Hand-over after the visit to a firm that rents out packing-line equipment to egg packers.

They want a palletizing robot arm with its gripper and whatever it has to stand on, 300 a year. Units move between sites several times a year. Two fitters with a crane should have one working again within a day.

The cartons are 630 x 320 mm, 340 mm high and 23 kg full. Other heights run from 240 to 360 mm. The lid can't carry the carton's weight and bears at most 1,000 N, well spread. Cartons stand tight in the stack. They arrive on 50 mm rollers at 105 mm centres, seven a minute, two shifts a day. Stacks start on a pallet 150 mm above the floor and end at 2.2 m, with the tool up to 2.3 m from the arm's turning axis. The tool should stay level within 0.5° while it stacks. No carton may drop if air or power fails.

The firm will also hang grippers of its own on the arm, so it needs 180 kg on the tool flange at 3.15 m reach, with the flange to ISO 9409-1-125-6-M10.

The halls are dusty, with uneven concrete floors that may be drilled. There is 2.1 x 2.1 m of floor, and the whole unit may weigh 2.2 t. The control cabinet is a separate order. It connects through one size 24B industrial plug, and air comes at 6 bar in 8 mm tube.

Renters are rough. If the arm runs into the end of its turn at full speed and load, only cheap parts may need renewing.

They will pay about €42,000 without the cabinet, so we should build it for €27,000.

We have the usual machine builder's shop: sheet metal, welding, turning, milling, gear cutting, painting and some moulding. Suppliers do castings, forgings, extrusions, springs, heat treatment and plating.

# The design

**What the stack and the flange ask for**

Two load cases size the machine. One is 180 kg (1,766 N) at 3.15 m. The other is the daily cycle with a 23 kg carton. Stretched out, the payload overturns the foot by 1,766 x 3.15 = 5.6 kN m. I estimate another 8 kN m for the arms. I double the sum for an emergency stop, which gives 27 kN m.

Links of 1,250 and 1,390 mm, opened to 144°, span 2,511 mm. With 350 mm from waist to shoulder and 288 mm from wrist to flange, that makes 3,149 mm.

**Where the shoulder has to stand**

The gripper hangs 889 mm below the flange, and the flange 240 mm below the wrist. To clear a 2.2 m stack the wrist must rise to 3,329 mm. On the floor the shoulder would be 785 mm up, so the wrist would have to go 2,544 mm higher, more than the arms' whole span. A pedestal of 1.8 m puts the shoulder at 2,585 mm. The wrist then works from 744 mm above it to about 1,305 mm below.

Three legs stand on an uneven floor without rocking, as four wouldn't. But a floor 12 mm out of level over the 1,412 mm between the feet tilts the tool by 0.5°, so the foot plates must be packed level before they are anchored. That packing isn't in the model yet. An emergency stop can lift one foot with about 15 kN, so each foot has four anchors. Legs and beams are one square tube, 203.2 x 6.35 mm. Stiffness sizes it, since the worst beam sees only about 50 MPa.

**Keeping the load level with four drives**

A six-axis arm could level the tool by control, but it needs two more drives, and cartons never have to tilt. Four axes serve the cost aim. Two parallelograms run from the carousel over a triangle at the elbow to the wrist, and hold the flange level by geometry.

The forearm's motor could sit at the elbow. That motor alone weighs 28 kg and would load the shoulder with 28 x 9.81 x 1.25 = 340 N m, before its reducer. I put it on the shoulder axis, where it turns a 500 mm crank. A rod carries the motion up to the forearm's tail.

**Torque at each axis**

The waist, lower arm and crank each have the same 35 N m servo motor. With 80% efficiency:

- Waist, ratio 150: 4,200 N m rated, 10,500 peak, 120°/s. Arm and payload have an estimated 3,000 kg m² at full reach. Reaching speed in 0.7 s takes 3,000 x 3.0 = 9,000 N m, within the peak. The reducer is rated at 4,400 N m, so its supplier must confirm these peaks.
- Lower arm, ratio 180: 4,900 N m, which is the reducer's rating, 100°/s. I estimate at most 3,000 N m to hold, with the balancer's help.
- Crank, ratio 165: 4,600 N m, 109°/s. The payload asks 1,766 x 1.39 = 2,455 N m, and with the arm's own weight about 3,300.
- Flange, ratio 64 on a 9.5 N m motor: 480 N m, 280°/s. Gripper and carton, about 14 kg m², reach speed in 0.3 s with 230 N m.

The reducers' own main bearings carry the arm. At the shoulder, the lower arm's right leg also rides on a ball bearing on the crank's hub. Its outer ring floats, so the two reducers don't fight over the arm's position.

**Helping the lower arm up**

With the lower arm level, the payload asks 2.2 kN m, some 200 kg at the elbow 2.5, and the arm itself about 1. That is 5.7 kN m against 4.9 rated. A bigger motor and reducer would cost more and break the set of equal motors. Instead, two nested springs in a barrel pull between the elbow and a lug 254 mm above the shoulder. Together they give about 65 N/mm. With the arm level they pull 20 kN on a lever of 0.25 m, which gives back 5 kN m.

**Getting under a carton that can't be lifted by its lid**

Suction loads the lid, and side clamps need gaps in a tight stack. A fork does neither. Five tines, 12.7 mm wide at 105 mm pitch, pass between the rollers with 21 mm to spare on each side. The fork plates are 544 mm wide, narrower than the carton. Over the stack the fork draws back by 250 mm, while a board on fixed posts holds the carton in place.

A presser steadies the load. Two 50 mm cylinders at 2 bar give 2 x 1,963 x 0.2 = 785 N. Their 200 mm stroke covers cartons from 210 to 410 mm high. Carton and presser put about 200 N on each tine. Even near the tip that makes only 49 MPa in S355.

**Iron, aluminium and plate at 300 a year**

The arm's large pieces are hollow, with bosses facing many ways. Welding them takes dozens of cut parts and hours of straightening, and metal moulds don't pay at 300 a year. Sand castings do. They ask for draft, cored eyes, and machining only at seats and joints.

Base, carousel, lower arm, crank and wrist are ductile iron. Forearm, tail and level links are A356-T6. In iron, the forearm and tail would weigh some 100 kg more, or 1.2 kN m at the shoulder. The forearm is split from its tail so that it fits our milling table. Four M16, a dowel and a diamond pin join them.

Pins and flanges are turned, and plates and brackets laser- or flame-cut. Motors, reducers, rolling bearings, rails, cylinders and valves are bought.

**Pivots, stops and hoses that survive rental**

Every link pivot has two taper roller bearings behind seals or covers, set free of play by a picked shim. Where a fork holds the eye, a screw ties its two pins together, so the bearings' thrust can't spread the cheeks.

A fixed waist stop would cost part of the turn. A lever that swings 20° either way lets the waist use all 360°. At peak torque the stop lug's pad bears 10,500 / 0.313 = 34 kN. In a crash the lever bends, and lever and pads are renewed.

Eleven cables and air tubes climb through a 76 mm tube in the hollow waist reducer. A 1.7 m slack loop takes the twist, 106° per metre at either end. The tool's cable and two air tubes unplug at the wrist.

**Putting it up, and opening it again**

The pedestal is welded, packed level, anchored and shimmed under the base's six feet. Then come base, waist, carousel, crank with lower arm, shoulder drives, forearm, drive rod, rear level link, wrist, upper level link, balancer, harness and gripper. Two long screws hold the balancer's springs closed while it is hung or removed. Each axis finds its zero with an 8 mm gauge pin. The pins' covers are reached from outside. The grease drains of waist and shoulder lie inside, and are reached through the deck's hole and between the lower arm's legs.

**Against the brief**

- 180 kg at 3.15 m: met to within a millimetre, 3,149 mm, with static torques inside the ratings.
- Stack from 150 mm to 2.2 m at 2.3 m: met; the bottom layer can be reached out to 2.59 m.
- Seven a minute: to be tested. That leaves 8.6 s for each carton.
- Carton heights: met, 210 to 410 mm against 240 to 360. Lid load: met, 785 N from the air and about 50 N of weight, so 835 of 1,000 N, spread by a plate of 220 x 408 mm.
- Tight stack: met if each layer starts on the side away from the fork, since the open fork needs some 460 mm behind the carton.
- Rollers, tool flange, plug and air: met, with 21 mm on each side of a tine, six M10 on a 125 mm circle, a 24B housing and 8 mm fittings, and with an earth wire beside the plug.
- Air or power failure: check valves hold presser and fork, and the valves keep their state; to be tested.
- Level within 0.5°: missed in the bottom layer, and to be tested elsewhere. I estimate 0.24° with the lower arm up to 70° forward and the forearm up to 70° down, but up to 1.5° in the range's corners. The bottom layer needs the lower arm at 86 to 89°, whether the tool is 1.5 or 2.3 m out, and there the rear parallelogram is only 24 to 27° from flat. At 1.5 m the forearm also hangs 106° down, which leaves the upper parallelogram 32° from flat. Before release the rear one's levers, on bracket and triangle, must be turned or lengthened until that whole layer too stays within 0.5°, which may cost backward lean or weight. If the near row still misses, the upper one's levers must change as well.
- Floor: met, 1.81 x 1.91 m of the 2.1 x 2.1, on three feet that must be packed level.
- Mass: to be weighed. With the arm taken at a similar robot's 1,213 kg, the unit comes to 1,955 kg. Heavy castings could add 130 kg, which still fits.
- Crash at the end of the turn: missed at the extreme. The lever takes about 5 kJ; full load, reach and speed hold about 6.5, and the brake must take the rest. Before release the lever must be reshaped to take all 6.5 kJ and the motor's push without the brake, at no higher force on lug and base, and tried in a crash. Its 160 kN on 0.313 m also jolts the arm with 50 kN m, for which castings, pivots and reducers have yet to be worked out. The new lever may need a larger pocket in the base. Neither this change nor the one to the rear parallelogram's levers is in the model yet, which still shows the stop lever and those levers as judged here.
- Refitting in a day, and two shifts in dusty halls: to be tested. The life of reducers, pivots and balancer springs at seven cartons a minute isn't shown, and must be calculated before release.
- €27,000: not costed. Four drives, three equal motors, sand castings and one pedestal tube serve it.

The large castings may hide small voids, so the first ones are sectioned or X-rayed.

design.py (build123d, millimetres) builds the pieces and their assembly, and ends with product, the parts list, where each made piece names the folder of its shop programs. Its other words: bodies: what moves as one, the first standing still; joins: how the copies of a body hold; joints: a tree, each at 0 in the pose drawn; stops: copies that meet at the end of a range; loops: pins that close a linkage; couples: gears, screws, belts and cables; followers: pushed along until they touch; springs: their two ends; cables: drawn only; order: each copy with the way it comes from, and how far; show: about six seconds of the product at work; stands: false if it is held, hung or bolted down; mounted: what a wall, door or bench holds; pushed: stays until it is moved on; yearly: how many are made in a year; spec: the ratings, loads, sizes and flows of such a product; drives: what moves each axis; tools: tool points with their payload; unit: two parts of one bought reducer or screw. Part 1 of 6:

FILE: design.py
"""Four-axis palletizing robot, 180 kg at 3.15 m, with a fork gripper for cartons, on a welded pedestal."""
import math
from collections import namedtuple
from contextlib import contextmanager
from functools import cache

from build123d import *


# ---------------------------------------------------------------- axes
HEIGHT = 1800  # floor to the base's underside
SHOULDER_X, SHOULDER_Z = 350, 785
LOWER_ARM, FOREARM, CRANK = 1250, 1390, 500
FLANGE_X, FLANGE_DROP = 288, 240
FRONT_LEVER, FRONT_ANGLE = 350, 42  # upper parallelogram
REAR_LEVER, REAR_ANGLE = 450, 157  # rear parallelogram
HEADING, LEAN, DROOP, TWIST = 275, 16.3, 18, -5
BASE_FRONT = 180
WAIST_RANGE, LEAN_RANGE, DROOP_RANGE, TWIST_RANGE = (-180, 180), (-49, 95), (-20, 120), (-360, 360)

# ---------------------------------------------------------------- fits and standards
PITCH = {3: 0.5, 4: 0.7, 5: 0.8, 6: 1, 8: 1.25, 10: 1.5, 12: 1.75, 16: 2, 20: 2.5}
CLEARANCE = {3: 3.4, 4: 4.5, 5: 5.5, 6: 6.6, 8: 9, 10: 11, 12: 13.5, 16: 17.5, 20: 22}
CAP_HEAD = {3: (5.5, 2.5), 4: (7, 3), 5: (8.5, 4), 6: (10, 5), 8: (13, 6), 10: (16, 8), 12: (18, 10), 16: (24, 14), 20: (30, 17)}
PLAY, LEAD_IN = 0.05, 0.8
EDGE, ROUGH_EDGE = 0.4, 0.8  # edges that a hand meets are broken: those that are milled or laser-cut, and those that are flame-cut or cast. Where none is drawn, the edge is dressed by hand before the coat
JOURNAL_GRIP, SEAT_GRIP, SEAT_PLAY = 0.012, 0.04, 0.03  # bearing rings: journals of ball bearings k5, seats P7, and H7 where the outer ring floats
CASE_PLAY = 0.16  # of a reducer's case in its seat
SHIM = 0.3  # nominal; the fitter picks the end shim that leaves each pair of taper bearings without play. Under a flange it fills the gap to the fork, and lies in halves, which come out sideways
PLUG, PLUG_PITCH = 10, 1  # taper grease plugs: each reducer has its inlet on one side of the discs and its outlet on the other
ZERO_PIN = 8  # each axis is mastered with a gauge pin through two reamed holes
MARK_PLATE, MARK_SCREWS = (30, 16), [(-9, 0), (9, 0)]  # a notched plate on a zero block shows the zero to the eye
CLAMP_THREAD, CLAMP_SINK = 8, (17.5, 5)  # tooling holes bolt a large casting to the router's table, and are plugged flush before it is painted
DOWEL, DOWEL_LENGTH = 12, 30
DIAMOND_LAND, DIAMOND_WAIST = 0.2, 0.7  # shares of its diameter: a diamond pin clocks what a round dowel locates, and lets their distance be 0.1 out
DIAMOND_GRIP, DIAMOND_SINK = 0.025, 2  # its shank is p6, in a hole reamed H7; its collar lies in a countersink under the other piece, so it can't work out either way
WASHERS = {12: (13, 24, 2.5), 16: (17, 30, 3), 20: (21, 37, 3)}  # ISO 7089, hardened to 300 HV: bore, outside, thickness
HEAD_SEATS, HEAD_SINK = {12: 22, 16: 26}, 2  # spot faces in the cast skin, under the screws of waist ring and carousel
DRAFT = 2

# ---------------------------------------------------------------- pedestal
TUBE, TUBE_WALL, TUBE_R = 203.2, 6.35, 12.7
PEDESTAL_X, NEAR_BEAM, FAR_BEAM = 706, 1702, 810
DECK_T, DECK_X, SPOT_FACE = 38.1, 800, 1  # the base's feet stand on spot faces, which are milled before the deck is welded on
FOOT_SHIM, FOOT_SHIM_HOLE = 0.91, 20.4  # nominal; before the bolts go in, the fitter packs each foot in steps of 0.05 until all six bear
DECK_Z = HEIGHT - FOOT_SHIM + SPOT_FACE - DECK_T
CAP_T, FOOT, FOOT_T, ANCHOR = 4.76, 400, 19.05, 155
GUSSET_RUN, GUSSET_DROP, GUSSET_WIDTH = 292, 492, 176
BEAM_Z = DECK_Z - TUBE / 2
LEG = DECK_Z - TUBE - FOOT_T
NEAR_LEG_Y = NEAR_BEAM / 2 + CAP_T - TUBE / 2
TRAY_X, TRAY_Y, TRAY_LENGTH, TRAY_WIDTH, TRAY_HEIGHT, TRAY_WIRE = 735, -40, 1600, 130, 95, 4
TRAY_SCREWS = [(0, -650), (0, 650)]

# ---------------------------------------------------------------- base
FOOT_FLANGE, DRUM_R, DRUM_TOP, BASE_WALL = 26, 300, 160, 15
COLLAR_R, COLLAR_TOP, WAIST_SEAT = 245, 205, 165
BASE_BOLTS = [(235, 315), (235, -315), (-235, 315), (-235, -315), (-325, 150), (-325, -150)]
FOOT_R, FOOT_TOP, FOOT_ROOT = 32, 32, (275, 75)  # each foot widens into the drum: distance from the axis, radius
POCKET_Y, POCKET_WIDTH, POCKET_TOP = 368, 140, 155
ZERO_R, ZERO_ANGLE, MARK_R, MARK_TOP = 275, -115, 20, 188  # the waist's zero: a reamed hole in the turntable, over one in a boss of the base; the stop lug's pads pass over the boss
# The waist's stop lever swings aside in its pocket, so that the lug stops 1.5 degrees past either end of a whole turn
LEVER_Y, LEVER_Z, LEVER_LENGTH, LEVER_FOOT, LEVER_TIP, LEVER_CORNER, LEVER_SWING, LEVER_PIN = -320, 62, 168, 24, 14, 4, 20, (20, 90)
LEVER_PLAY, LEVER_COVER_SCREWS = 1.5, [(-60, -356), (60, -356)]
COVER_SIZE, COVER_Z, COVER_T = (132, 88), 54, 1.9
COVER_SCREWS = [(x, y) for x in (-57, 0, 57) for y in (-36, 36)]
BOX_X, BOX_WIDTH, BOX_ROOF = 468, 490, 135
PANEL_SIZE, PANEL_Z, PANEL_T = (480, 142), 80, 3.04
PANEL_SCREWS = [(x, y) for x in (-230, -115, 0, 115, 230) for y in (-62, 62)]
SOCKET_AT, SOCKET_HOLE = (60, -4), (112, 36)  # cut-out of a size 24B industrial connector
HOOD_TOP, GLANDS, GLAND_TOP, TRUNK_D = 98, (-27, 27), 128, 22  # the power cable and the signal cable each have an M32 gland
SOCKET_SCREWS = [(x, y) for x in (-65, 65) for y in (-16, 16)]
AIR_PORTS, AIR_THREAD = [(x, 34) for x in (-150, -120, -90, -60)], 16  # M16 x 1; two are spare
EARTH_AT = (436, 200)
BOARD_AT, BOARD_SIZE, BOARD_T = (-130, -18), (90, 56), 1.6
BOARD_SCREWS = [(x, y) for x in (-40, 40) for y in (-23, 23)]
BOARD_PLUGS, PLUG_HEIGHT = [(34, 12), (34, -12)], 7  # battery, harness
BATTERY_AT, BATTERY_SCREWS = (-35, -18), [(0, -20), (0, 20)]
RING_R, RING_TOP, NOTCHES, NOTCH_WIDTH, NOTCH_FLOOR = 230, 270, 16, 42, 244

# ---------------------------------------------------------------- turntable and waist gears
TABLE_R, TABLE_Z, TABLE_T, TABLE_PILOT = 300, 276, 25, 6  # the pilot centres it on the reducer's carrier
# The stop lug hangs under the right rim, with a pad on each flank of its tooth. A pad cushions a touch at jog speed and bears the drive's peak, 34 kN.
# In a crash the lever bends over its pocket's lip at up to 160 kN, takes about 5 kJ and is then renewed; the lug's dowels take 115 kN each, and its screws 80 kN.
LUG_IN, LUG_T, LUG_HALF, LUG_WING, LUG_FOOT, LUG_TOOTH = 250, 76.2, 92, 31, 198, 12
LUG_NOSE, LUG_WING_END, LUG_SEAT = 40, 284, 6  # its wings follow the rim; its seat stands proud of the turntable
LUG_LINE, LUG_SCREW, LUG_DOWEL_X, LUG_DOWEL = 268, 74, 46, (20, 45)  # the dowels are shut in between blind holes
LUG_DOWEL_PLAY = 0.1  # in the lug; both dowels are round, since they share the shear
LUG_PAD_T, LUG_PAD_HEIGHT, LUG_PAD_SCREWS = 12, 38, (262, 286)  # the pads' screws pass inside the lever
GREASE_WAY_R, GREASE_WAY = 124, 25
MODULE, WHEEL_TEETH, PINION_TEETH, BACKLASH = 2.5, 77, 22, 0.15
GEAR_LINE, GEAR_Z, GEAR_WIDTH = 110, 315, 25
MOTOR_OUT = MODULE * (WHEEL_TEETH + PINION_TEETH) / 2
WHEEL_SCREW_R, WHEEL_PILOT, WHEEL_BORE = 54, 5, 96
WHEEL_BEARING, WHEEL_BEARING_Z, SUN_BEARING = (120, 150, 16), 278, (105, 130, 13)  # 61824 in the turntable, 61821 in the reducer's carrier
PINION_BEARING, PINION_BEARING_Z = (50, 80, 16), 369  # 6010 C3: it takes the tooth force off the motor's shaft; its seat is bored in line with the motor's pilot
CABLE_TUBE, CABLE_TUBE_BORE, CABLE_TUBE_WAIST, CABLE_TUBE_END = 90, 76.2, 94, 104
MOUTH_BORE, MOUTH_LIP = 68, 5
O_RING_CORD, O_RING_GROOVE = 3, (2.3, 4)

# ---------------------------------------------------------------- carousel
CAROUSEL_Z = TABLE_Z + TABLE_T
FLOOR_UNDER, FLOOR_TOP, BOSS_TOP = 348, 362, 367
CAROUSEL_HALF, CAROUSEL_WALL, CAROUSEL_BACK = 228, 18, 55
CHEEK_R, CHEEK_IN, CHEEK_OUT = 202, 160, 242
CAROUSEL_BOLTS = [(x, s * y) for x, y in ((230, 110), (62, 185), (-160, 185), (-215, 70)) for s in (1, -1)] + [(110, -185), (-20, -190)]
WALL_HEELS = {1: (5, 410), -1: (-130, 560)}  # how far back and up each wall's foot runs out into the floor
WAIST_PLUGS, WAIST_DRAIN = [(0, -130), (-135, -30)], (85, 60)  # the drain lies in the reducer's underside, over the deck's hole: radius, angle
TABLE_DOWELS = [(235, 0), (-85, 200)]
MOTOR_PAD_Z = 450
LEDGE_Z, BUFFER_AT, BUFFER_Y, BUFFER_D, BUFFER_H = 575, (506, 555), 28, 46, 32
CAROUSEL_ROWS = [(CAROUSEL_Z, 290, 26), (333, 362, 26), (FLOOR_UNDER, 364, 26), (LEDGE_Z, 516, 56), (725, 534, 56)]  # height, front, corner facet
CAROUSEL_ROOM = [(FLOOR_TOP, 373, 26), *CAROUSEL_ROWS[3:]]
OVERRUN = 2  # degrees from the end of a range to its buffer
HEEL_R, HEEL_ANGLE, HEEL_Y = 243, -30, 135  # the lower arm's heel and its buffer, which stop it leaning back
ROLLER_R, ROLLER_ANGLE, ROLLER = 207, -134.5, (56, 40)  # it stops the crank both ways, by its arm and by its nose
BALANCER_LUG = 254
ARM_ZERO, CRANK_ZERO = (-56, 204), (212, 0)  # from the shoulder
HOIST_ANGLE, HOIST_Y = 42, 186  # front eye bolts, on the cheeks' rims; with the rear lugs they lie round the centre of gravity
BRACKET_BOLTS, BRACKET_DOWELS = [(x, z) for x in (86, 128) for z in (630, 750)], [(107, 600), (107, 780)]
MOTOR_FLANGE_R, MOTOR_FLANGE_T, MOTOR_PAD_FOOT, MOTOR_STAND = 185, 15, 42, 57
FLANGE_LAND_R, FLANGE_RELIEF = 181, 1  # the motor flange bears on the reducer alone, clear of the cheek

# ---------------------------------------------------------------- pivots
EYE_R, EYE_HALF, EYE_BORE, EYE_RIB = 50, 32, 68, 3  # two 32008 taper roller bearings, back to back
JOURNAL, BEARING_WIDTH, SEAL_LAND, SEAL_WIDTH = 40, 19, 50, 8
SIDE_GAP, LUG, BOSS = 4, 22, 38.1
PIN_FLANGE_R, PIN_FLANGE_T, PIN_SCREW_R, COVER_SCREW_R = 50, 10, 40, 41.5
POST_FLANGE_R, POST_SCREW_R, POST_SPIGOT = 54, 42, 54  # the balancer's lower pin
END_PLATE_T = 6
HUB_R, HUB_HALF, HUB_BORE, HUB_JOURNAL, HUB_BEARING, HUB_LAND, HUB_SEAL = 120, 110, 125, 80, 29, 95, 12  # two 32016 bearings
HUB_DEPTH = HUB_BEARING + HUB_SEAL + 2
HUB_CAP, CAGE_ROOM, HUB_IN = (115, 10), 7, 47  # a lip seal behind each bearing keeps its grease in, clear of the cage
TRUNNION_R, TRUNNION_T, TRUNNION_SCREW_R = 85, 18, 70
# Each fork's cheeks are tied: its left pin runs through the eye, and an M12 draws it onto an end shim in the right one's socket
STUB_SOCKET, STUB_RECESS, TRUNNION_SOCKET, TRUNNION_GAP, ELBOW_TIE = 22, (20, 12), 12, 1, 220
SEAL_RAMP = (1.5, 4)  # leads the elbow's shaft into its inner seals
JOURNAL_PLAY = 0.03  # pins and trunnions slide into their cones, on anti-fretting paste: no anvil can back a cone inside an eye, and its load only swings. The shims' preload clamps them
EYE_SEAT, HUB_SEAT, JOURNAL_R, HUB_JOURNAL_R = EYE_BORE - SEAT_GRIP, HUB_BORE - SEAT_GRIP, (JOURNAL - JOURNAL_PLAY) / 2, (HUB_JOURNAL - JOURNAL_PLAY) / 2
BALANCER_Y, LEVEL_Y = 296, -206
HORN_Y = LEVEL_Y + EYE_HALF + SIDE_GAP + BOSS
OUTER_Y = LEVEL_Y - EYE_HALF - SIDE_GAP - BOSS
TRIANGLE_Y = OUTER_Y + EYE_HALF

# ---------------------------------------------------------------- links
# Lower arm: height above the shoulder, back, front, half width, corner radius.
ARM_ROWS = [(0, -125, 135, 112, 30), (190, -118, 148, 112, 36), (280, -100, 140, 112, 44), (460, -95, 136, 112, 44),
            (780, -92, 130, 120, 44), (985, -98, 138, 162, 44), (1060, -100, 132, 162, 38), (LOWER_ARM, -104, 104, 162, 14)]
ROOT_FLARE = [(40, -170, 170, 57, 150, 10), (150, -128, 152, 40, 144, 24), (260, -100, 136, 20, 122, 36), (370, -86, 122, 0, 104, 40)]  # height, back, front, right, left, radius
ARM_WALL, ARM_HOLES, ARM_HOLE_D = 11, (453, 655, 857), 92
FORK_IN, FORK_OUT, FORK_FLOOR, FORK_R = 114, 165, 1080, 104
ROOT_R, ROOT_OUT, ROOT_SLOT, ROOT_PILOT, ROOT_DRAIN = 180, 158, (-72, 64), 4, (32, 0)
STRIKER_ANGLE, STRIKER_R, STRIKER_Y, STRIKER_ROOT = 42.5, 300, (-85, 54), (130, 320)  # its face lies square to both front buffers
CRANK_BEARING, CRANK_FLOAT = (140, 210, 33), 2  # 6028 C3; its outer ring floats, since each reducer locates its own arm
CRANK_JOURNAL, CRANK_SEAT = CRANK_BEARING[0] + JOURNAL_GRIP, CRANK_BEARING[1] + SEAT_PLAY
PAD_X, PAD_Z, PAD_SIZE, PAD_T, PAD_SCREWS, PAD_SINK = 142, 1042, (162, 62), 15, [(-56, 0), (56, 0)], 9
PAD_SLOPE, PAD_LAP, PAD_CUSHION = 18, 60, 20  # the pad laps over the fork's floor, parallel to the folded forearm's belly
BACK_BUFFER_AT, BACK_BUFFER_SLOPE = (-112, 983), 26  # they meet the tail when the arms open
# Forearm: distance from the elbow, underside, top, half width, corner radius.
FORE_ROWS = [(-125, -10, 236, 107, 18), (-40, -10, 246, 107, 18), (70, -2, 250, 107, 18), (175, 5, 246, 107, 18), (250, 9, 238, 107, 18), (320, 9, 227, 106, 18),
             (480, -6, 197, 103, 18), (895, -45, 120, 95, 18), (1250, -76, 60, 84, 18), (1335, -78, 52, 81, 18), (FOREARM, -57, 56, 81, 18)]
FORE_WALL, FORE_HOLES, FORE_HOLE_D = 11, (574, 939), 118
# The air tubes come out on top and go in again, and the harness leaves by the wrist: from x, to x, from y, to y, corner, from z, to z.
FORE_WINDOWS = [(90, 230, -45, 65, 30, 200, 260), (860, 1030, -45, 65, 30, 60, 160), (1190, 1315, -52, 52, 20, -110, -40)]
NOSE_R, NOSE_HALF = 60, 84
TAIL_X = FORE_ROWS[0][0]  # the tail is a casting of its own, on a joint that is milled all over, so that the forearm fits the router's table
TAIL_ROWS = [(-CRANK, -68, 68, 55, 10), (-335, -32, 152, 55, 12), (-195, -12, 226, 107, 18), FORE_ROWS[0]]
TAIL_BOLTS, TAIL_DOWELS = [(y, z) for y in (-80, 80) for z in (28, 192)], [(-80, 110), (80, 110)]
TAIL_NOTCH = (63, 25, 9.5)  # in each edge, for a bolt's head: its floor's y, its wall's distance from the bolt, its corner
FLAG_X, FLAG_Y, FLAG_SCREWS = 1254, 45, [(18, 0), (56, 0)]  # the flag stands at the left edge, and passes beside the wrist's motor
HUB_WINDOW = (44, 115, 62)  # for the harness: half width, front end, degrees behind straight down
CRANK_R, CRANK_IN = 150, -117  # the crank's arm and the triangle lie to the right of the lower arm
LINK_WEB = 12
# Level links and drive rod: length, bow, knee, depth, width, eye radius, ribs, offset of the far eye.
Link = namedtuple("Link", "length bow knee depth width eye ribs offset", defaults=(0,))
CRANK_Y = -56  # the crank's pin stands to the right, so that crank and rod pass the waist motor
UPPER_LINK = Link(FOREARM, 65, 165, 76, 32, EYE_R, (215, 535, 855, 1175))
REAR_LINK = Link(LOWER_ARM, 172, 260, 100, 44, EYE_R, (300, 515, 735, 950))  # 21 MPa under its largest static pull, 4.5 kN
DRIVE_ROD = Link(LOWER_ARM, 104, 165, 116, 50, 60, (170, 470, 780, 1080), CRANK_Y)
WRIST_HALF, WRIST_FRONT, WRIST_TOP, WRIST_UNDER, WRIST_FLOOR, WRIST_SEAT = 107, 394, 0, -145, -112, -170
WRIST_MARK, WRIST_SPARES = (402, -158), [(240, -124), (272, -124)]  # the block that takes the mastering gauge; threads for the user's brackets
# The horn's three struts: height, back, front, right, left.
WRIST_STRUTS = [[(-46, 374, 388, 28, 48), (30, 368, 392, -22, 22), (120, 342, 368, -104, -62), (240, 296, 318, -164, -136)],
                [(-40, 285, 332, -103, -87), (40, 282, 338, -108, -88), (130, 268, 328, -134, -112), (215, 248, 296, -164, -138)],
                [(-20, 92, 134, -104, -89), (90, 150, 190, -126, -108), (215, 218, 256, -162, -140)]]

# ---------------------------------------------------------------- balancer
BARREL_D, BARREL_WALL, BARREL_BORE = 241.3, 6.35, 229  # the bore is honed out to this size once the collars are welded on
BARREL_TOP, BARREL_LENGTH = 124, 758  # from the elbow axis to the upper collar's face; the honed tube runs through both collars
COLLAR_FLATS, COLLAR_D, COLLAR_H, COLLAR_CONE = 250, 296, 72, 28
LID_T, BOTTOM_LID_T, LID_SPIGOT = 15.88, 15, 3  # the bottom lid's spigot centres the rod's bush in the honed bore
LID_SCREWS = [(136 * math.cos(math.radians(a + b)), 136 * math.sin(math.radians(a + b))) for a in range(45, 360, 90) for b in (-9, 9)]
JACK_SCREWS = [(-88, 0), (88, 0)]  # two long M16 go in here and hold the piston down while the balancer is hung or taken off; short ones close the threads
ROD_D, ROD_LENGTH, ROD_EYE_FOOT = 38.1, 780, 78
ROD_SOCKET, ROD_PIN, ROD_PIN_IN = 36, (16, 70), 18  # the rod stands in its eye, and a cross pin takes the pull
BUSH_D, BUSH_LENGTH, BUSH_FLANGE, BUSH_SCREW_R = 52, 66, (114, 14), 47
BUSH_SCREW_ANGLE = 60  # the heads stand beside the rod's eye when the lower arm is upright
WIPER, GREASE_GROOVE = (46, 4), (1.5, 4)
PISTON_D, PISTON_T, GUIDE_BAND = 227.4, 30, (2.5, 20)
SPRING_STEP, SPRING_FLOOR = 12, 6  # steps on the piston and on the lower seat centre both springs
# Outside diameter, wire, active coils, free length
OUTER_SPRING, INNER_SPRING = (212, 24, 11.5, 742), (150, 17, 16, 718)
SPRING_GRADE = "60Si2MnA, quenched and tempered to 47 HRC, 1570 MPa"  # both are shot-peened, with ground ends, and wound to opposite hands

# ---------------------------------------------------------------- bought drives, their insides
Motor = namedtuple("Motor", "frame length flange spigot circle screw shaft reach key tap cap")
BIG_MOTOR = Motor(180, 275, 18, 114.3, 200, 12, 35, 79, 10, 12, 55)  # 180 frame: 114.3 spigot, 200 bolt circle
SMALL_MOTOR = Motor(130, 150, 12, 110, 145, 8, 22, 55, 6, 5, 38)  # 130 frame: 110 spigot, 145 bolt circle
# Radii and lengths, from the output face: case, flange (radius, from, to), its screws (radius, count, size), carrier, length,
# crankshaft circle, sun, bore, output screws (their size; radius and angle in each post), ring pins.
Reducer = namedtuple("Reducer", "case span flange screws carrier length cranks sun bore output pins")
WAIST_REDUCER = Reducer(190, (14, 164), (225, 71, 111), (212, NOTCHES, 12), 165, 168, 108, 62, 63, (16, tuple((145, a) for a in (-24, -8, 8, 24))), 48)
SHOULDER_REDUCER = Reducer(150, (8, 94), (182, 60, 88), (168, 18, 12), 122, 99, 62, 17, 30, (16, ((74, -10), *((100, a) for a in (-22.5, -7.5, 7.5, 22.5)), (74, 10))), 40)
WRIST_REDUCER = Reducer(85, (8, 104), (103, 14, 44), (94, 12, 8), 67, 66, 32, 8, 17, (8, tuple((50, a) for a in (-18, 0, 18))), 30)
WRIST_INLET, WRIST_OUTLET_ANGLE, WRIST_DOWEL, WRIST_RING = (0, 74), 120, (39, 60, 6, 12), (120, 2.5)  # dowel: radius, angle, diameter, length
SCREW_RING, SCREW_RING_DEPTH = (10, 1.5), 1.15  # an O-ring round each of the tool flange's screws keeps the grease out of its hole
WAIST_RATIO, SHOULDER_RATIO, CRANK_RATIO, WRIST_RATIO = 42.9, 180, 165, 64  # both shoulder reducers are drawn alike, whatever their ratio

# ---------------------------------------------------------------- gripper, from the tool flange's face
TOOL_FLANGE_R, TOOL_FLANGE_T, TOOL_CIRCLE, TOOL_PILOT = 80, 26, 125, 80  # ISO 9409-1-125-6-M10
TOOL_DOWEL, TOOL_DOWEL_LENGTH, CARRIER_PILOT = 10, 20, 6
CARRIER_SCREW = (WRIST_REDUCER.output[0], 30)  # they clamp the tool flange to the reducer, tightened to 37 N m
SPACER_LENGTH, SPACER_FLANGE, SPACER_R, SPACER_BORE = 274, (76, 24), 50, 38.1
SPACER_SCREW_R, SPACER_DOWELS = 36, [(0, -39), (0, 39)]  # a dowel and a diamond pin locate the plate and take the flange's torque
PLATE_T, PLATE_FRONT, PLATE_BACK, PLATE_HALF = 19.05, 548, -500, 260
UNDER = -SPACER_LENGTH - PLATE_T
RAIL_Y, RAIL_FROM, RAIL_LENGTH, RAIL_PITCH, GUIDE_HEIGHT = 120, -420, 960, 60, 30  # size 20 profile rail
RAIL_SCREWS = [(RAIL_FROM + RAIL_PITCH * (k + 0.5), 0) for k in range(RAIL_LENGTH // RAIL_PITCH)]
BLOCKS, BLOCK_SCREWS = (150, 230), [(x, y) for x in (-18, 18) for y in (-16, 16)]
CARRIAGE_T, CARRIAGE_R, CARRIAGE_HALF, CARRIAGE_BACK, CARRIAGE_NOTCH = 9.53, 12, 175, 112, (162, 88)
FORK_X, FORK_T, FORK_GAP = 288, 4.76, 38.1
FORK_SHUT, FORK_OPEN = -65, 185  # the ends of the cylinder's stroke; shut, the tines reach 78 past the carton's middle; the fork's stop lies beyond
FORK_BOLTS = [(s * y, z) for s in (1, -1) for y, z in ((32, -357), *((y, z) for y in (122, 160) for z in (-372, -434)))]
CROWN_HOLES = [(-20, -332), (20, -332)]
FORK_STAYS = [(s * y, z) for s in (1, -1) for y, zs in ((250, (-480, -610, -750)), (218, (-416,)), (120, (-490, -610, -750))) for z in zs]
STAY_D = 12.7
TINES, TINE_T, TINE_TOP, TINE_TIP = (-210, -105, 0, 105, 210), 12.7, -859, -105
TINE_SCREWS, TINE_BACK_SCREW = (-817, -844), -795
POST, POST_WALL, POST_R, POST_X, POST_Y, POST_END = 38.1, 3.18, 5, 165, 231, -829
CROSS_TUBE, CROSS_TUBE_Z = (25.4, 50.8), -385
POST_FOOT_T, POST_SCREWS = 12.7, [(128, 0), (240, -16), (300, 16)]
SLAT_T, SLATS = 4.76, (-690, -745, -800)
WOOD_T, WOOD_SIZE, WOOD_Z = 35, (520, 154), -747
WOOD_SCREWS = [(y, z) for y in (-170, 170) for z in (SLATS[0], SLATS[2])]
CYLINDER_BODY, CYLINDER_ENDS, CYLINDER_BOLTS, PORT_THREAD = 65, 105, 46.5, (13.2, 1.34)  # ISO 15552, bore 50, ports G1/4
Actuator = namedtuple("Actuator", "stroke held")  # held: the port with a check valve, which keeps the carton when the air fails; 0 is the rod's end
PRESS_AIR, FORK_AIR = Actuator(200, 1), Actuator(FORK_OPEN - FORK_SHUT, 0)
CHECK_VALVE = (20, 32)
TANG, TANG_HOLES = 4, (71, 91)
PRESS_AT, PRESSER_Z, PRESSER_T, PRESSER_R = (50, 215), -449, 3.04, 4
PUSH_X, MOUNT_SCREWS = 39, [(0, -70), (0, 70)]  # the fork's cylinder
# A floating joint couples its rod to the carriage, so that only the rails guide the fork. Lengths from the cylinder's face, drawn in
ROD_THREAD, ROD_SHOULDER, ROD_TIP, ROD_NUT = (16, 1.5), 37, 69, 8
JOINT_SOCKET, JOINT_HOUSING, JOINT_HALF, JOINT_FOOT, JOINT_SCREW_Y = (51, 79), (83, 123), 18, 11, 32
STOP_X, STOP_HALF, STOP_HEIGHT, STOP_WALL, STOP_FOOT, STOP_RIB = 525, 54, 46, 6, 10, (19, 27)  # an angle with two ribs
STOP_SCREWS = [(12.5, -44), (12.5, 44)]
BEACON_AT, VALVE_AT, VALVE_SCREWS = (-113, 170), (-425, 0), [(0, -40), (0, 40)]
HOSE_HOLES = [(-290, 60), (-290, -60)]
CARTON = (320, 630, 340)

# ---------------------------------------------------------------- harness
POWER, ENCODER, SIGNALS, AIR, LEAD = (12, "#c8581c plastic"), (6, "black rubber"), (8, "black rubber"), (8, "#1f57d6 plastic"), (3, "black rubber")
WRIST_POWER, PILOT_AIR = (POWER[0], "black rubber"), (4, AIR[1])
# Each line's kind, its place in the waist's tube, and its place in the frames on either side of the waist. The last five go up the arm, the last three on to the tool.
LINES = [(POWER, (0, 24), (9, -9)), (ENCODER, (-17, 17), (-9, -9)), (POWER, (24, 0), (45, -9)), (ENCODER, (17, 17), (27, -9)), (POWER, (0, -24), (-45, -9)), (ENCODER, (17, -17), (-27, -9)),
         (WRIST_POWER, (-23, -4), (-17, 9)), (ENCODER, (-17, -19), (-34, 9)), (SIGNALS, (-5, -6), (0, 9)), (AIR, (8, -4), (17, 9)), (AIR, (0, 7), (34, 9))]
FRAME_LENGTH, FRAME_T, BASE_FRAME, CAROUSEL_FRAME, ARM_FRAME_X = 148, 17, (302, 69), (150, 455), 20  # split strain-relief frames, with the 24B connector's cut-out and screws
ARM_FRAME_SCREWS = [(-65, 0), (65, 0)]
Clamp = namedtuple("Clamp", "lines height screw")
HOSE_CLAMP, TWIN_CLAMP = Clamp((8, 9, 10), 16, 32), Clamp((6, 7), 20, 24)
HOSE_CLAMPS_X, TWIN_CLAMP_X, WRIST_CLAMP_AT = (520, 800), 600, (130, -56)
BULKHEAD_AT, BULKHEAD_PORTS, BULKHEAD_SCREWS = (150, 32), (-26, 0, 26), [(0, -48), (0, 48)]  # the tool's cable and tubes unplug here
LOOP_R = 200  # of the slack loop in the base
ELBOW_BOW = 56  # in front of the elbow's axis


# ================================================================ drawing helpers
def polar(r, angle):
    return r * math.cos(math.radians(angle)), r * math.sin(math.radians(angle))


def circle_of(r, count, start=0):
    return [polar(r, start + 360 * k / count) for k in range(count)]


def square_of(side):
    return [(x * side / 2, y * side / 2) for x in (-1, 1) for y in (-1, 1)]


def shifted(spots, by):
    return [(x + by[0], y + by[1]) for x, y in spots]


def top(z, x=0, y=0):
    return Plane((x, y, z), (1, 0, 0), (0, 0, 1))


def bottom(z, x=0, y=0):
    return Plane((x, y, z), (1, 0, 0), (0, 0, -1))


def flank(side, y, x=0, z=0):
    """A face that looks to the left (side 1) or right (side -1)."""
    return Plane((x, y, z), (1, 0, 0), (0, side, 0))


def front(x, y=0, z=0):
    return Plane((x, y, z), (0, 1, 0), (1, 0, 0))


def back(x, y=0, z=0):
    return Plane((x, y, z), (0, -1, 0), (-1, 0, 0))


def facing_out(x, y, z, angle):
    """A face that looks at `angle` above +x; its own x runs to the left."""
    dx, dz = polar(1, angle)
    return Plane((x, y, z), (0, 1, 0), (dx, 0, dz))


def closed(bends):
    """A face from (start, middle or None, end) of each corner, with straight lines between them."""
    edges = []
    for (a, m, b), (c, _, _) in zip(bends, bends[1:] + bends[:1]):
        if m is not None:
            edges.append(Edge.make_three_point_arc(a, m, b))
        if (c - b).length > 1e-6:
            edges.append(Edge.make_line(b, c))
    face = Face(Wire(edges))
    return face if face.normal_at().Z > 0 else -face


def outline(*corners):
    """A polygon; a third number rounds that corner."""
    points, bends = [Vector(c[0], c[1]) for c in corners], []
    for k, (p, corner) in enumerate(zip(points, corners)):
        if len(corner) < 3 or not corner[2]:
            bends.append((p, None, p))
            continue
        u, v = (points[k - 1] - p).normalized(), (points[(k + 1) % len(points)] - p).normalized()
        half, r = math.acos(u.dot(v)) / 2, corner[2]
        bends.append((p + u * (r / math.tan(half)), p + (u + v).normalized() * (r / math.sin(half) - r), p + v * (r / math.tan(half))))
    return closed(bends)


def oblong(x0, x1, y0, y1, r=0):
    return outline((x0, y0, r), (x1, y0, r), (x1, y1, r), (x0, y1, r))


def disc(r, x=0, y=0):
    return Face(Wire.make_circle(r, Plane((x, y, 0))))


def belt(*circles):
    """The outline that a belt takes anticlockwise round circles (x, y, r)."""
    normals = [math.atan2(b[1] - a[1], b[0] - a[0]) - math.acos((a[2] - b[2]) / math.dist(a[:2], b[:2])) for a, b in zip(circles, circles[1:] + circles[:1])]
    bends = []
    for k, (x, y, r) in enumerate(circles):
        start, sweep = normals[k - 1], (normals[k] - normals[k - 1]) % math.tau
        a, m, b = (Vector(x + r * math.cos(start + f * sweep), y + r * math.sin(start + f * sweep)) for f in (0, 0.5, 1))
        bends.append((a, m if r else None, b))
    return closed(bends)


def pierced(face, *windows):
    return Face(face.outer_wire(), [w.outer_wire() for w in windows])


def plan(face, z0, z1, mode=Mode.ADD):
    """Extrudes a sketch in (x, y)."""
    extrude(top(z0) * face, z1 - z0, dir=(0, 0, 1), mode=mode)


def profile(face, y0, y1, mode=Mode.ADD):
    """Extrudes a sketch in (x, z)."""
    extrude(flank(-1, y0) * face, y1 - y0, dir=(0, 1, 0), mode=mode)


def across(face, x0, x1, mode=Mode.ADD):
    """Extrudes a sketch in (y, z)."""
    extrude(front(x0) * face, x1 - x0, dir=(1, 0, 0), mode=mode)


def blend(sections, mode=Mode.ADD, ruled=True):
    add(Solid.make_loft([s.outer_wire() for s in sections], ruled=ruled), mode=mode)


def boss(r, y0, y1, x=0, z=0, edge=4):
    """A round boss along y, with rounded edges."""
    add(Pos(x, 0, z) * Solid.revolve(outline((0, y0), (r, y0, edge), (r, y1, edge), (0, y1)), 360, Axis.Y))


def drafted(face, z0, z1, mode=Mode.ADD):
    """Extrudes from z0 to z1, narrowing by the draft."""
    add(Solid.extrude_taper(top(z0) * face, (0, 0, z1 - z0), DRAFT), mode=mode)


def chamfered(corners, size=LEAD_IN):
    """A half section (r, z), anticlockwise, with its outer square corners broken."""
    points, out = [Vector(*c) for c in corners], []
    for k, p in enumerate(points):
        u, v = p - points[k - 1], points[(k + 1) % len(points)] - p
        if p.X > 0 and u.normalized().cross(v.normalized()).Z > 0.99 and min(u.length, v.length) > 2.2 * size:
            out += [p - u.normalized() * size, p + v.normalized() * size]
        else:
            out.append(p)
    return [(p.X, p.Y) for p in out]


def spin(corners, mode=Mode.ADD):
    """Revolves a half section (r, z) about the z axis."""
    revolve(Plane.XZ * outline(*corners), Axis.Z, mode=mode)


def sleeve(inner, outer, z0, z1):
    return [(inner, z0), (outer, z0), (outer, z1), (inner, z1)]


Drilling = namedtuple("Drilling", "plane d depth kind sink pitch")
Seat = namedtuple("Seat", "plane d depth")


def drilled(plane, spots, d, depth, kind="drill", sink=0, pitch=0):
    return [Drilling(Plane(plane.from_local_coords(s), plane.x_dir, plane.z_dir), d, depth, kind, sink, pitch) for s in spots]


def tapped(plane, spots, size, depth):
    return drilled(plane, spots, size, depth, "tap", pitch=PITCH[size])


def plugged(plane, spots, depth):
    return drilled(plane, spots, PLUG, depth, "tap", pitch=PLUG_PITCH)


def tooling(planes, wall):
    """Through a wall, and tapped for the plug."""
    plugs = [hole for plane in planes for hole in tapped(plane, [(0, 0)], CLAMP_THREAD, wall + 3 if wall < 20 else 14)]
    return plugs + [hole._replace(kind="drill", d=pilot(hole)[0], depth=wall + 3) for hole in plugs if hole.depth < wall]


def passing(plane, spots, size, wall):
    return drilled(plane, spots, CLEARANCE[size], wall + 1)


def doweled(plane, spots, depth=DOWEL_LENGTH / 2 + 2, d=DOWEL):
    return drilled(plane, spots, d, depth, "ream")


def pin_pair(plane, spots, length=DOWEL_LENGTH, d=DOWEL):
    """In the piece that holds a round dowel and a diamond pin."""
    dowel, diamond = doweled(plane, spots, length / 2 + 2, d)
    return [dowel, diamond._replace(sink=d + 2 * DIAMOND_SINK)]


def pilot(hole):
    """Diameter and depth of the drill that makes a hole."""
    if hole.kind == "tap":
        return round(hole.d - hole.pitch + 0.01, 1), hole.depth + 2 * hole.pitch
    return (hole.d, hole.depth)


def drill(holes):
    tools = []
    for hole in holes:
        (d, depth), r = pilot(hole), hole.d / 2
        mouth = [(hole.sink / 2, 0.5), (hole.sink / 2, 0), (r, r - hole.sink / 2)] if hole.sink else [(r, 0.5)]
        steps = [(r, -hole.depth)] + ([(d / 2, -hole.depth), (d / 2, -depth)] if hole.kind == "tap" else [])
        tools.append(hole.plane * Solid.revolve(Plane.XZ * outline((0, 0.5), *mouth, *steps, (0, -depth - 0.3 * d)), 360, Axis.Z))
    add(tools, mode=Mode.SUBTRACT)


def bore(seats):
    """Machined seats, each with a lead-in."""
    for plane, d, depth in seats:
        r = d / 2
        add(plane * Solid.revolve(Plane.XZ * outline((0, 1), (r + LEAD_IN + 1, 1), (r, -LEAD_IN), (r, -depth), (0, -depth)), 360, Axis.Z), mode=Mode.SUBTRACT)


def sunk(plane, spots, d, depth):
    """Flat-bottomed counterbores and spot faces."""
    return drilled(plane, spots, d, depth, "flat")


def counterbore(holes):
    add([h.plane * Solid.make_cylinder(h.d / 2, h.depth, Plane((0, 0, -h.depth))) for h in holes], mode=Mode.SUBTRACT)


def machined(blank, seats=(), holes=(), spot_faces=()):
    with BuildPart() as piece:
        add(blank)
        bore(seats)
        if spot_faces:
            counterbore(spot_faces)
        if holes:
            drill(holes)
    return piece.part


def turned(section, holes=()):
    with BuildPart() as piece:
        spin(chamfered(section))
        if holes:
            drill(holes)
    return piece.part


def faces_at(piece, *levels):
    return [face for face in piece.faces().filter_by(Axis.Z) if any(abs(face.center().Z - z) < 0.001 for z in levels)]


def flat(face, thickness, holes=(), edge=0):
    with BuildPart() as piece:
        plan(face, 0, thickness)
        if edge:
            chamfer([e for side in faces_at(piece, 0, thickness) for e in side.edges()], edge)
        if holes:
            drill(holes)
    return piece.part


# A bent piece: its base in (x, y), thickness, inner radius, and flanges that fold up. A flange starts on a line through `at`
# that runs at `angle`; its sketch has x along that line and y from the end of the bend, and `span` is the bend's extent in x.
Bent = namedtuple("Bent", "base t r flanges")
Flange = namedtuple("Flange", "at angle span face")


def folded(sheet, holes=()):
    t, r = sheet.t, sheet.r
    quarter = closed([(Vector(0, 0), Vector(polar(r + t, -45)) + Vector(0, r + t), Vector(r + t, r + t)),
                      (Vector(r, r + t), Vector(polar(r, -45)) + Vector(0, r + t), Vector(0, t))])
    with BuildPart() as piece:
        plan(sheet.base, 0, t)
        for at, angle, (x0, x1), face in sheet.flanges:
            edge = Pos(*at) * Rot(0, 0, angle)
            add(edge * Solid.extrude(front(x0) * quarter, (x1 - x0, 0, 0)))
            add(edge * Solid.extrude(flank(-1, r, z=r + t) * face, (0, t, 0)))
        if holes:
            drill(holes)
    return piece.part


def box_tube(w, h, wall, r, length, holes=()):
    return flat(pierced(oblong(-w / 2, w / 2, -h / 2, h / 2, r), oblong(wall - w / 2, w / 2 - wall, wall - h / 2, h / 2 - wall, r - wall)), length, holes)


FRONT_PIN, REAR_PIN = polar(FRONT_LEVER, FRONT_ANGLE), polar(REAR_LEVER, REAR_ANGLE)
MOTOR_AT = polar(MOTOR_OUT, GEAR_LINE)
PIN_SCREWS, EYE_SCREWS, POST_PIN_SCREWS = circle_of(PIN_SCREW_R, 6), circle_of(COVER_SCREW_R, 6), circle_of(POST_SCREW_R, 6)
STUB_SCREWS, STUB_JACKS = circle_of(PIN_SCREW_R, 4), circle_of(PIN_SCREW_R, 2, -45)  # jacking threads draw a pin out of its cone
TRUNNION_SCREWS, TRUNNION_JACKS = circle_of(TRUNNION_SCREW_R, 12, 15), circle_of(TRUNNION_SCREW_R, 2)
SIDES = (1, -1)


def case_screws(reducer):
    return circle_of(reducer.screws[0], reducer.screws[1], 180 / reducer.screws[1])


def output_screws(reducer):
    return [polar(r, post + a) for post in (60, 180, 300) for r, a in reducer.output[1]]


def motor_screws(motor):
    return circle_of(motor.circle / 2, 4, 45)


# ================================================================ pedestal
def near_beam_holes():
    return tapped(flank(1, TUBE / 2), [(x + TRAY_X - PEDESTAL_X, y + TRAY_Y - NEAR_BEAM / 2) for x, y in TRAY_SCREWS], 6, TUBE_WALL + 3)


def make_near_beam():
    return box_tube(TUBE, TUBE, TUBE_WALL, TUBE_R, NEAR_BEAM, near_beam_holes())


def make_far_beam():
    return box_tube(TUBE, TUBE, TUBE_WALL, TUBE_R, FAR_BEAM - 2 * CAP_T)


def make_cross_beam():
    return box_tube(TUBE, TUBE, TUBE_WALL, TUBE_R, 2 * PEDESTAL_X - TUBE)


def make_leg():
    return box_tube(TUBE, TUBE, TUBE_WALL, TUBE_R, LEG)


def beam_cap_face():
    return pierced(oblong(-TUBE / 2, TUBE / 2, -TUBE / 2, TUBE / 2, TUBE_R), disc(2.5, 0, 14 - TUBE / 2))  # with a vent for welding


def make_beam_cap():
    return flat(beam_cap_face(), CAP_T)


def foot_plate_face():
    return pierced(oblong(-FOOT / 2, FOOT / 2, -FOOT / 2, FOOT / 2, 20), disc(15))


def foot_plate_holes():
    return drilled(top(FOOT_T), square_of(2 * ANCHOR), 22, FOOT_T + 1)


def make_foot_plate():
    return flat(foot_plate_face(), FOOT_T, foot_plate_holes(), EDGE)


GUSSET_SLOPE = math.hypot(GUSSET_RUN, GUSSET_DROP)


def gusset_face():
    return outline((0, 0), (0, -GUSSET_DROP), (GUSSET_RUN, 0))


def make_gusset():
    return flat(gusset_face(), CAP_T)


def gusset_web_face():
    return oblong(0, GUSSET_SLOPE, -GUSSET_WIDTH / 2, GUSSET_WIDTH / 2)


def make_gusset_web():
    return flat(gusset_web_face(), CAP_T)


def deck_face():
    return pierced(oblong(-DECK_X / 2, DECK_X / 2, -FAR_BEAM / 2, FAR_BEAM / 2, 10), disc(150))


def deck_holes():
    return tapped(top(DECK_T - SPOT_FACE), BASE_BOLTS, 20, DECK_T + 6)


def deck_spot_faces():
    return sunk(top(DECK_T), BASE_BOLTS, 2 * FOOT_R + 8, SPOT_FACE)


def deck_clamps():
    """Under the base; they hold it to the router's table"""
    return passing(top(DECK_T), square_of(300), 6, DECK_T)


def make_deck():
    return machined(flat(deck_face(), DECK_T, edge=ROUGH_EDGE), (), deck_holes() + deck_clamps(), deck_spot_faces())


def foot_shim_face():
    return pierced(disc(FOOT_R), disc(FOOT_SHIM_HOLE / 2))


def make_foot_shim():
    return flat(foot_shim_face(), FOOT_SHIM)

def make_cable_tray():
    r, half = TRAY_WIRE / 2, TRAY_WIDTH / 2
    hoop = outline((-half, TRAY_HEIGHT), (-half, 0, 12), (half, 0, 12), (half, TRAY_HEIGHT), (half - 2 * r, TRAY_HEIGHT), (half - 2 * r, 2 * r, 8), (2 * r - half, 2 * r, 8), (2 * r - half, TRAY_HEIGHT))
    runs = [(s * (half - 2.5 * r), z) for s in SIDES for z in (30, 60, TRAY_HEIGHT - 2 * r)] + [(s * 25, 2.5 * r) for s in SIDES]
    with BuildPart() as tray:
        add([Solid.extrude(flank(-1, y - r) * hoop, (0, 2 * r, 0)) for y in range(-TRAY_LENGTH // 2, TRAY_LENGTH // 2 + 1, 100)]
            + [Solid.extrude(flank(-1, -TRAY_LENGTH / 2 - 5) * disc(r, *at), (0, TRAY_LENGTH + 10, 0)) for at in runs]
            + [Solid.extrude(pierced(oblong(-30, 30, y - 15, y + 15), disc(3.3, x, y)), (0, 0, 2 * r)) for x, y in TRAY_SCREWS])
    return tray.part


# ================================================================ base
POCKET_FACES = [flank(s, s * POCKET_Y, z=COVER_Z) for s in SIDES]
PANEL_FACE = front(BOX_X, z=PANEL_Z)
BOX_SIDE = flank(-1, -BOX_WIDTH / 2, BOX_X - 72, PANEL_Z)
BASE_FRAME_FACE, LEVER_FACE = front(BASE_FRAME[0], z=BASE_FRAME[1]), flank(-1, -POCKET_Y, z=LEVER_Z)
MARK_AT = polar(ZERO_R, BASE_FRONT + ZERO_ANGLE)
LEVER_HEAD = Vector(LEVER_TIP - LEVER_CORNER, LEVER_LENGTH - LEVER_CORNER)  # from the pivot to the centre of a corner
LEVER_TAPER = math.degrees(math.asin((LEVER_FOOT - LEVER_CORNER) / LEVER_HEAD.length) - math.atan2(LEVER_HEAD.X, LEVER_HEAD.Y))


def frame_window():
    a, b = SOCKET_HOLE
    return oblong(-a / 2, a / 2, -b / 2, b / 2, 3)


@cache
def base_casting():
    inner, flange, (root, root_r) = DRUM_R - BASE_WALL, WAIST_REDUCER.flange[0], FOOT_ROOT
    head = LEVER_HEAD.rotate(Axis.Z, -LEVER_SWING)
    swung = [(s * head.X, LEVER_Z + head.Y, LEVER_CORNER) for s in SIDES]
    with BuildPart() as base:
        plan(outline((275, -352, 35), (275, 352, 35), (-270, 352, 35), (-362, 190, 35), (-362, -190, 35), (-270, -352, 35)), 6, FOOT_FLANGE)
        for spot in BASE_BOLTS:
            plan(belt((*spot, FOOT_R + 2), (*(root * v / math.hypot(*spot) for v in spot), root_r)), 3, FOOT_TOP - 2)
            plan(disc(FOOT_R, *spot), 0, FOOT_TOP)
        spin([(0, 6), (DRUM_R, 6), (DRUM_R - 3, DRUM_TOP, 10), (COLLAR_R, DRUM_TOP, 4), (COLLAR_R, COLLAR_TOP), (0, COLLAR_TOP)])
        plan(oblong(-POCKET_WIDTH / 2, POCKET_WIDTH / 2, -POCKET_Y, POCKET_Y, 3), 6, POCKET_TOP)  # side pockets
        for x in (-108, 108):
            across(outline((-338, 20), (338, 20), (330, 140, 8), (-330, 140, 8)), x - 12, x + 12)
        plan(disc(MARK_R, *MARK_AT), DRUM_TOP - 10, MARK_TOP)  # zero boss
        plan(oblong(150, BOX_X, -BOX_WIDTH / 2, BOX_WIDTH / 2, 4), 6, POCKET_TOP)  # connector box; the drum's wall runs on behind it
        plan(oblong(200, BOX_X - 12, 12 - BOX_WIDTH / 2, BOX_WIDTH / 2 - 12, 6) - disc(DRUM_R) - oblong(0, BASE_FRAME[0], -80, 80), 21, BOX_ROOF, Mode.SUBTRACT)
        across(oblong(-218, 218, PANEL_Z - 52, PANEL_Z + 52, 8), 400, BOX_X, Mode.SUBTRACT)
        spin([(0, 0), (inner, 0), (inner - 3, DRUM_TOP - BASE_WALL, 8), (flange + 20, DRUM_TOP - BASE_WALL), (flange + 5, 128), (0, 128)], Mode.SUBTRACT)
        plan(disc(WAIST_REDUCER.case - 3), 100, COLLAR_TOP, Mode.SUBTRACT)
        extrude(BASE_FRAME_FACE * frame_window(), -40, mode=Mode.SUBTRACT)
        profile(oblong(-46, 46, COVER_Z - 26, COVER_Z + 26, 8), 0, POCKET_Y, Mode.SUBTRACT)
        profile(disc(LEVER_FOOT, 0, LEVER_Z), -DRUM_R + 5, -DRUM_R + 34)  # boss and pocket of the stop lever
        profile(belt((0, LEVER_Z, LEVER_FOOT), *swung) + disc(LEVER_FOOT + 3, 0, LEVER_Z), LEVER_Y - BOSS / 2 - LEVER_PLAY, LEVER_Y + BOSS / 2 + LEVER_PLAY, Mode.SUBTRACT)
        extrude(BOX_SIDE * oblong(-44, 44, -24, 24, 8), -20, mode=Mode.SUBTRACT)
    return base.part


def base_seats():
    return [Seat(top(COLLAR_TOP), 2 * WAIST_REDUCER.flange[0] + 2, COLLAR_TOP - WAIST_SEAT), Seat(top(WAIST_SEAT), 2 * WAIST_REDUCER.case, 39)]


def base_holes():
    return [*passing(top(FOOT_TOP), BASE_BOLTS, 20, FOOT_TOP), *tapped(top(WAIST_SEAT), case_screws(WAIST_REDUCER), 12, 27), *doweled(top(MARK_TOP), [MARK_AT], 20, ZERO_PIN),
            *tapped(top(POCKET_TOP), [EARTH_AT], 8, 23), *tapped(PANEL_FACE, PANEL_SCREWS, 5, 15), *(h for face in [*POCKET_FACES, BOX_SIDE] for h in tapped(face, COVER_SCREWS, 5, 15)),
            *tapped(BASE_FRAME_FACE, SOCKET_SCREWS, 5, 12), *doweled(LEVER_FACE, [(0, 0)], LEVER_PIN[1] + 14, LEVER_PIN[0]), *tapped(top(POCKET_TOP), LEVER_COVER_SCREWS, 5, 12)]


def make_base():
    return machined(base_casting(), base_seats(), base_holes())


def stop_lever_face():
    return belt((0, 0, LEVER_FOOT), *((s * LEVER_HEAD.X, LEVER_HEAD.Y, LEVER_CORNER) for s in SIDES))


def stop_lever_holes():
    return drilled(top(BOSS), [(0, 0)], LEVER_PIN[0] + 0.5, BOSS + 1)


def make_stop_lever():
    return flat(stop_lever_face(), BOSS, stop_lever_holes())


def lever_cover_face():
    outer, slot, inner = -POCKET_Y - 2, LEVER_Y - BOSS / 2 - 4, -DRUM_R
    half = [(83, outer, 4), (83, inner, 4), (58, inner, 3), (58, slot, 4)]
    return pierced(outline(*half, *((-x, y, r) for x, y, r in half[::-1])), *(disc(2.75, *s) for s in LEVER_COVER_SCREWS))


def make_lever_cover():
    return flat(lever_cover_face(), COVER_T)


def pocket_cover_face():
    w, h = COVER_SIZE
    return pierced(oblong(-w / 2, w / 2, -h / 2, h / 2, 3), *(disc(2.75, *s) for s in COVER_SCREWS))


def make_pocket_cover():
    return flat(pocket_cover_face(), COVER_T)


def panel_face():
    (w, h), (a, b), (x, y) = PANEL_SIZE, SOCKET_HOLE, SOCKET_AT
    return pierced(oblong(-w / 2, w / 2, -h / 2, h / 2, 3), oblong(x - a / 2, x + a / 2, y - b / 2, y + b / 2, 3), *(disc(2.75, *s) for s in PANEL_SCREWS),
                   *(disc(AIR_THREAD / 2 + 0.25, *s) for s in AIR_PORTS))


def panel_holes():
    face = top(PANEL_T)
    return tapped(face, shifted(BOARD_SCREWS, BOARD_AT), 3, 6) + passing(face, shifted(SOCKET_SCREWS, SOCKET_AT) + shifted(BATTERY_SCREWS, BATTERY_AT), 4, PANEL_T)


def make_panel():
    return flat(panel_face(), PANEL_T, panel_holes())


def make_socket():
    """Bulkhead housing and insert, size 24B, with the plug's hood on it."""
    a, b = SOCKET_HOLE
    with BuildPart() as socket:
        plan(pierced(oblong(-71, 71, -22, 22, 4), *(disc(2.25, *s) for s in SOCKET_SCREWS)), 0, 4)
        plan(oblong(1 - a / 2, a / 2 - 1, 1 - b / 2, b / 2 - 1, 3), -22, 0)
        plan(oblong(-59, 59, -21, 21, 5), 4, 28)
        blend([top(28) * oblong(-60, 60, -22, 22, 5), top(HOOD_TOP) * oblong(-56, 56, -21, 21, 10)])
        for s in SIDES:  # locking levers
            profile(outline((s * 34, 10, 3), (s * 50, 10, 3), (s * 61.5, 30, 3), (s * 61.5, 46, 3), (s * 34, 40, 3)), -25, 25)
        for x in GLANDS:
            plan(Pos(x, 0) * hexagon(36), HOOD_TOP, HOOD_TOP + 6)
            plan(disc(16, x), HOOD_TOP + 6, GLAND_TOP)
            plan(Pos(x, 0) * hexagon(36), HOOD_TOP + 11, GLAND_TOP - 5)
            plan(disc(TRUNK_D / 2, x), HOOD_TOP, GLAND_TOP, Mode.SUBTRACT)
    return socket.part


def make_air_port():
    with BuildPart() as port:
        spin(chamfered(sleeve(4, AIR_THREAD / 2, -16, 10)))
        plan(pierced(hexagon(19), disc(5)), 0, 4)
    return port.part


def make_port_nut():
    return flat(pierced(hexagon(19), disc(AIR_THREAD / 2)), 4)


def make_earth_lug():
    with BuildPart() as lug:
        plan(pierced(belt((0, 0, 7.5), (16, 0, 4)), disc(4.2)), 0, 1.5)
        across(disc(3.5, 0, 3.6), 15, 28)
    return lug.part


def make_board_spacer():
    with BuildPart() as spacer:
        extrude(outline(*circle_of(3.17, 6)), 10)
        plan(disc(1.5), -3, 0)
        plan(disc(1.5), 3, 10, Mode.SUBTRACT)
    return spacer.part


def make_battery_board():
    w, h = BOARD_SIZE
    return flat(pierced(oblong(-w / 2, w / 2, -h / 2, h / 2), *(disc(1.6, *s) for s in BOARD_SCREWS)), BOARD_T)


def battery_holes():
    return tapped(bottom(0), BATTERY_SCREWS, 4, 11)


def make_battery():
    return flat(oblong(-18, 18, -29, 29, 4), 20, battery_holes())


RING_PARTING = COLLAR_TOP + 6


@cache
def waist_ring_casting():
    with BuildPart() as ring:
        spin([(WAIST_REDUCER.case + 2, COLLAR_TOP), (WAIST_REDUCER.flange[0] - 1, COLLAR_TOP), (WAIST_REDUCER.flange[0] - 0.9, COLLAR_TOP + 1), (RING_R + 0.8, COLLAR_TOP + 1), (RING_R + 1, RING_PARTING),
              (RING_R - 1, RING_TOP), (WAIST_REDUCER.case + 4, RING_TOP), (WAIST_REDUCER.case + 1.8, RING_PARTING)])
        for k in range(NOTCHES):
            drafted(Rot(0, 0, 360 * (k + 0.5) / NOTCHES) * oblong(186, 250, -NOTCH_WIDTH / 2, NOTCH_WIDTH / 2, 8), RING_TOP + 1, NOTCH_FLOOR, Mode.SUBTRACT)
    return ring.part


def waist_ring_holes():
    sinks = drilled(bottom(COLLAR_TOP), [(x, -y) for x, y in case_screws(WAIST_REDUCER)[::4]], *CLAMP_SINK)  # for the screws that hold it while it is faced
    return passing(top(NOTCH_FLOOR), case_screws(WAIST_REDUCER), 12, NOTCH_FLOOR - COLLAR_TOP) + sinks


def waist_ring_spot_faces():
    return sunk(top(NOTCH_FLOOR), case_screws(WAIST_REDUCER), HEAD_SEATS[12], HEAD_SINK)


def make_waist_ring():
    return machined(waist_ring_casting(), (), waist_ring_holes(), waist_ring_spot_faces())


# ================================================================ waist gears
WHEEL_SCREWS = circle_of(WHEEL_SCREW_R, 8)
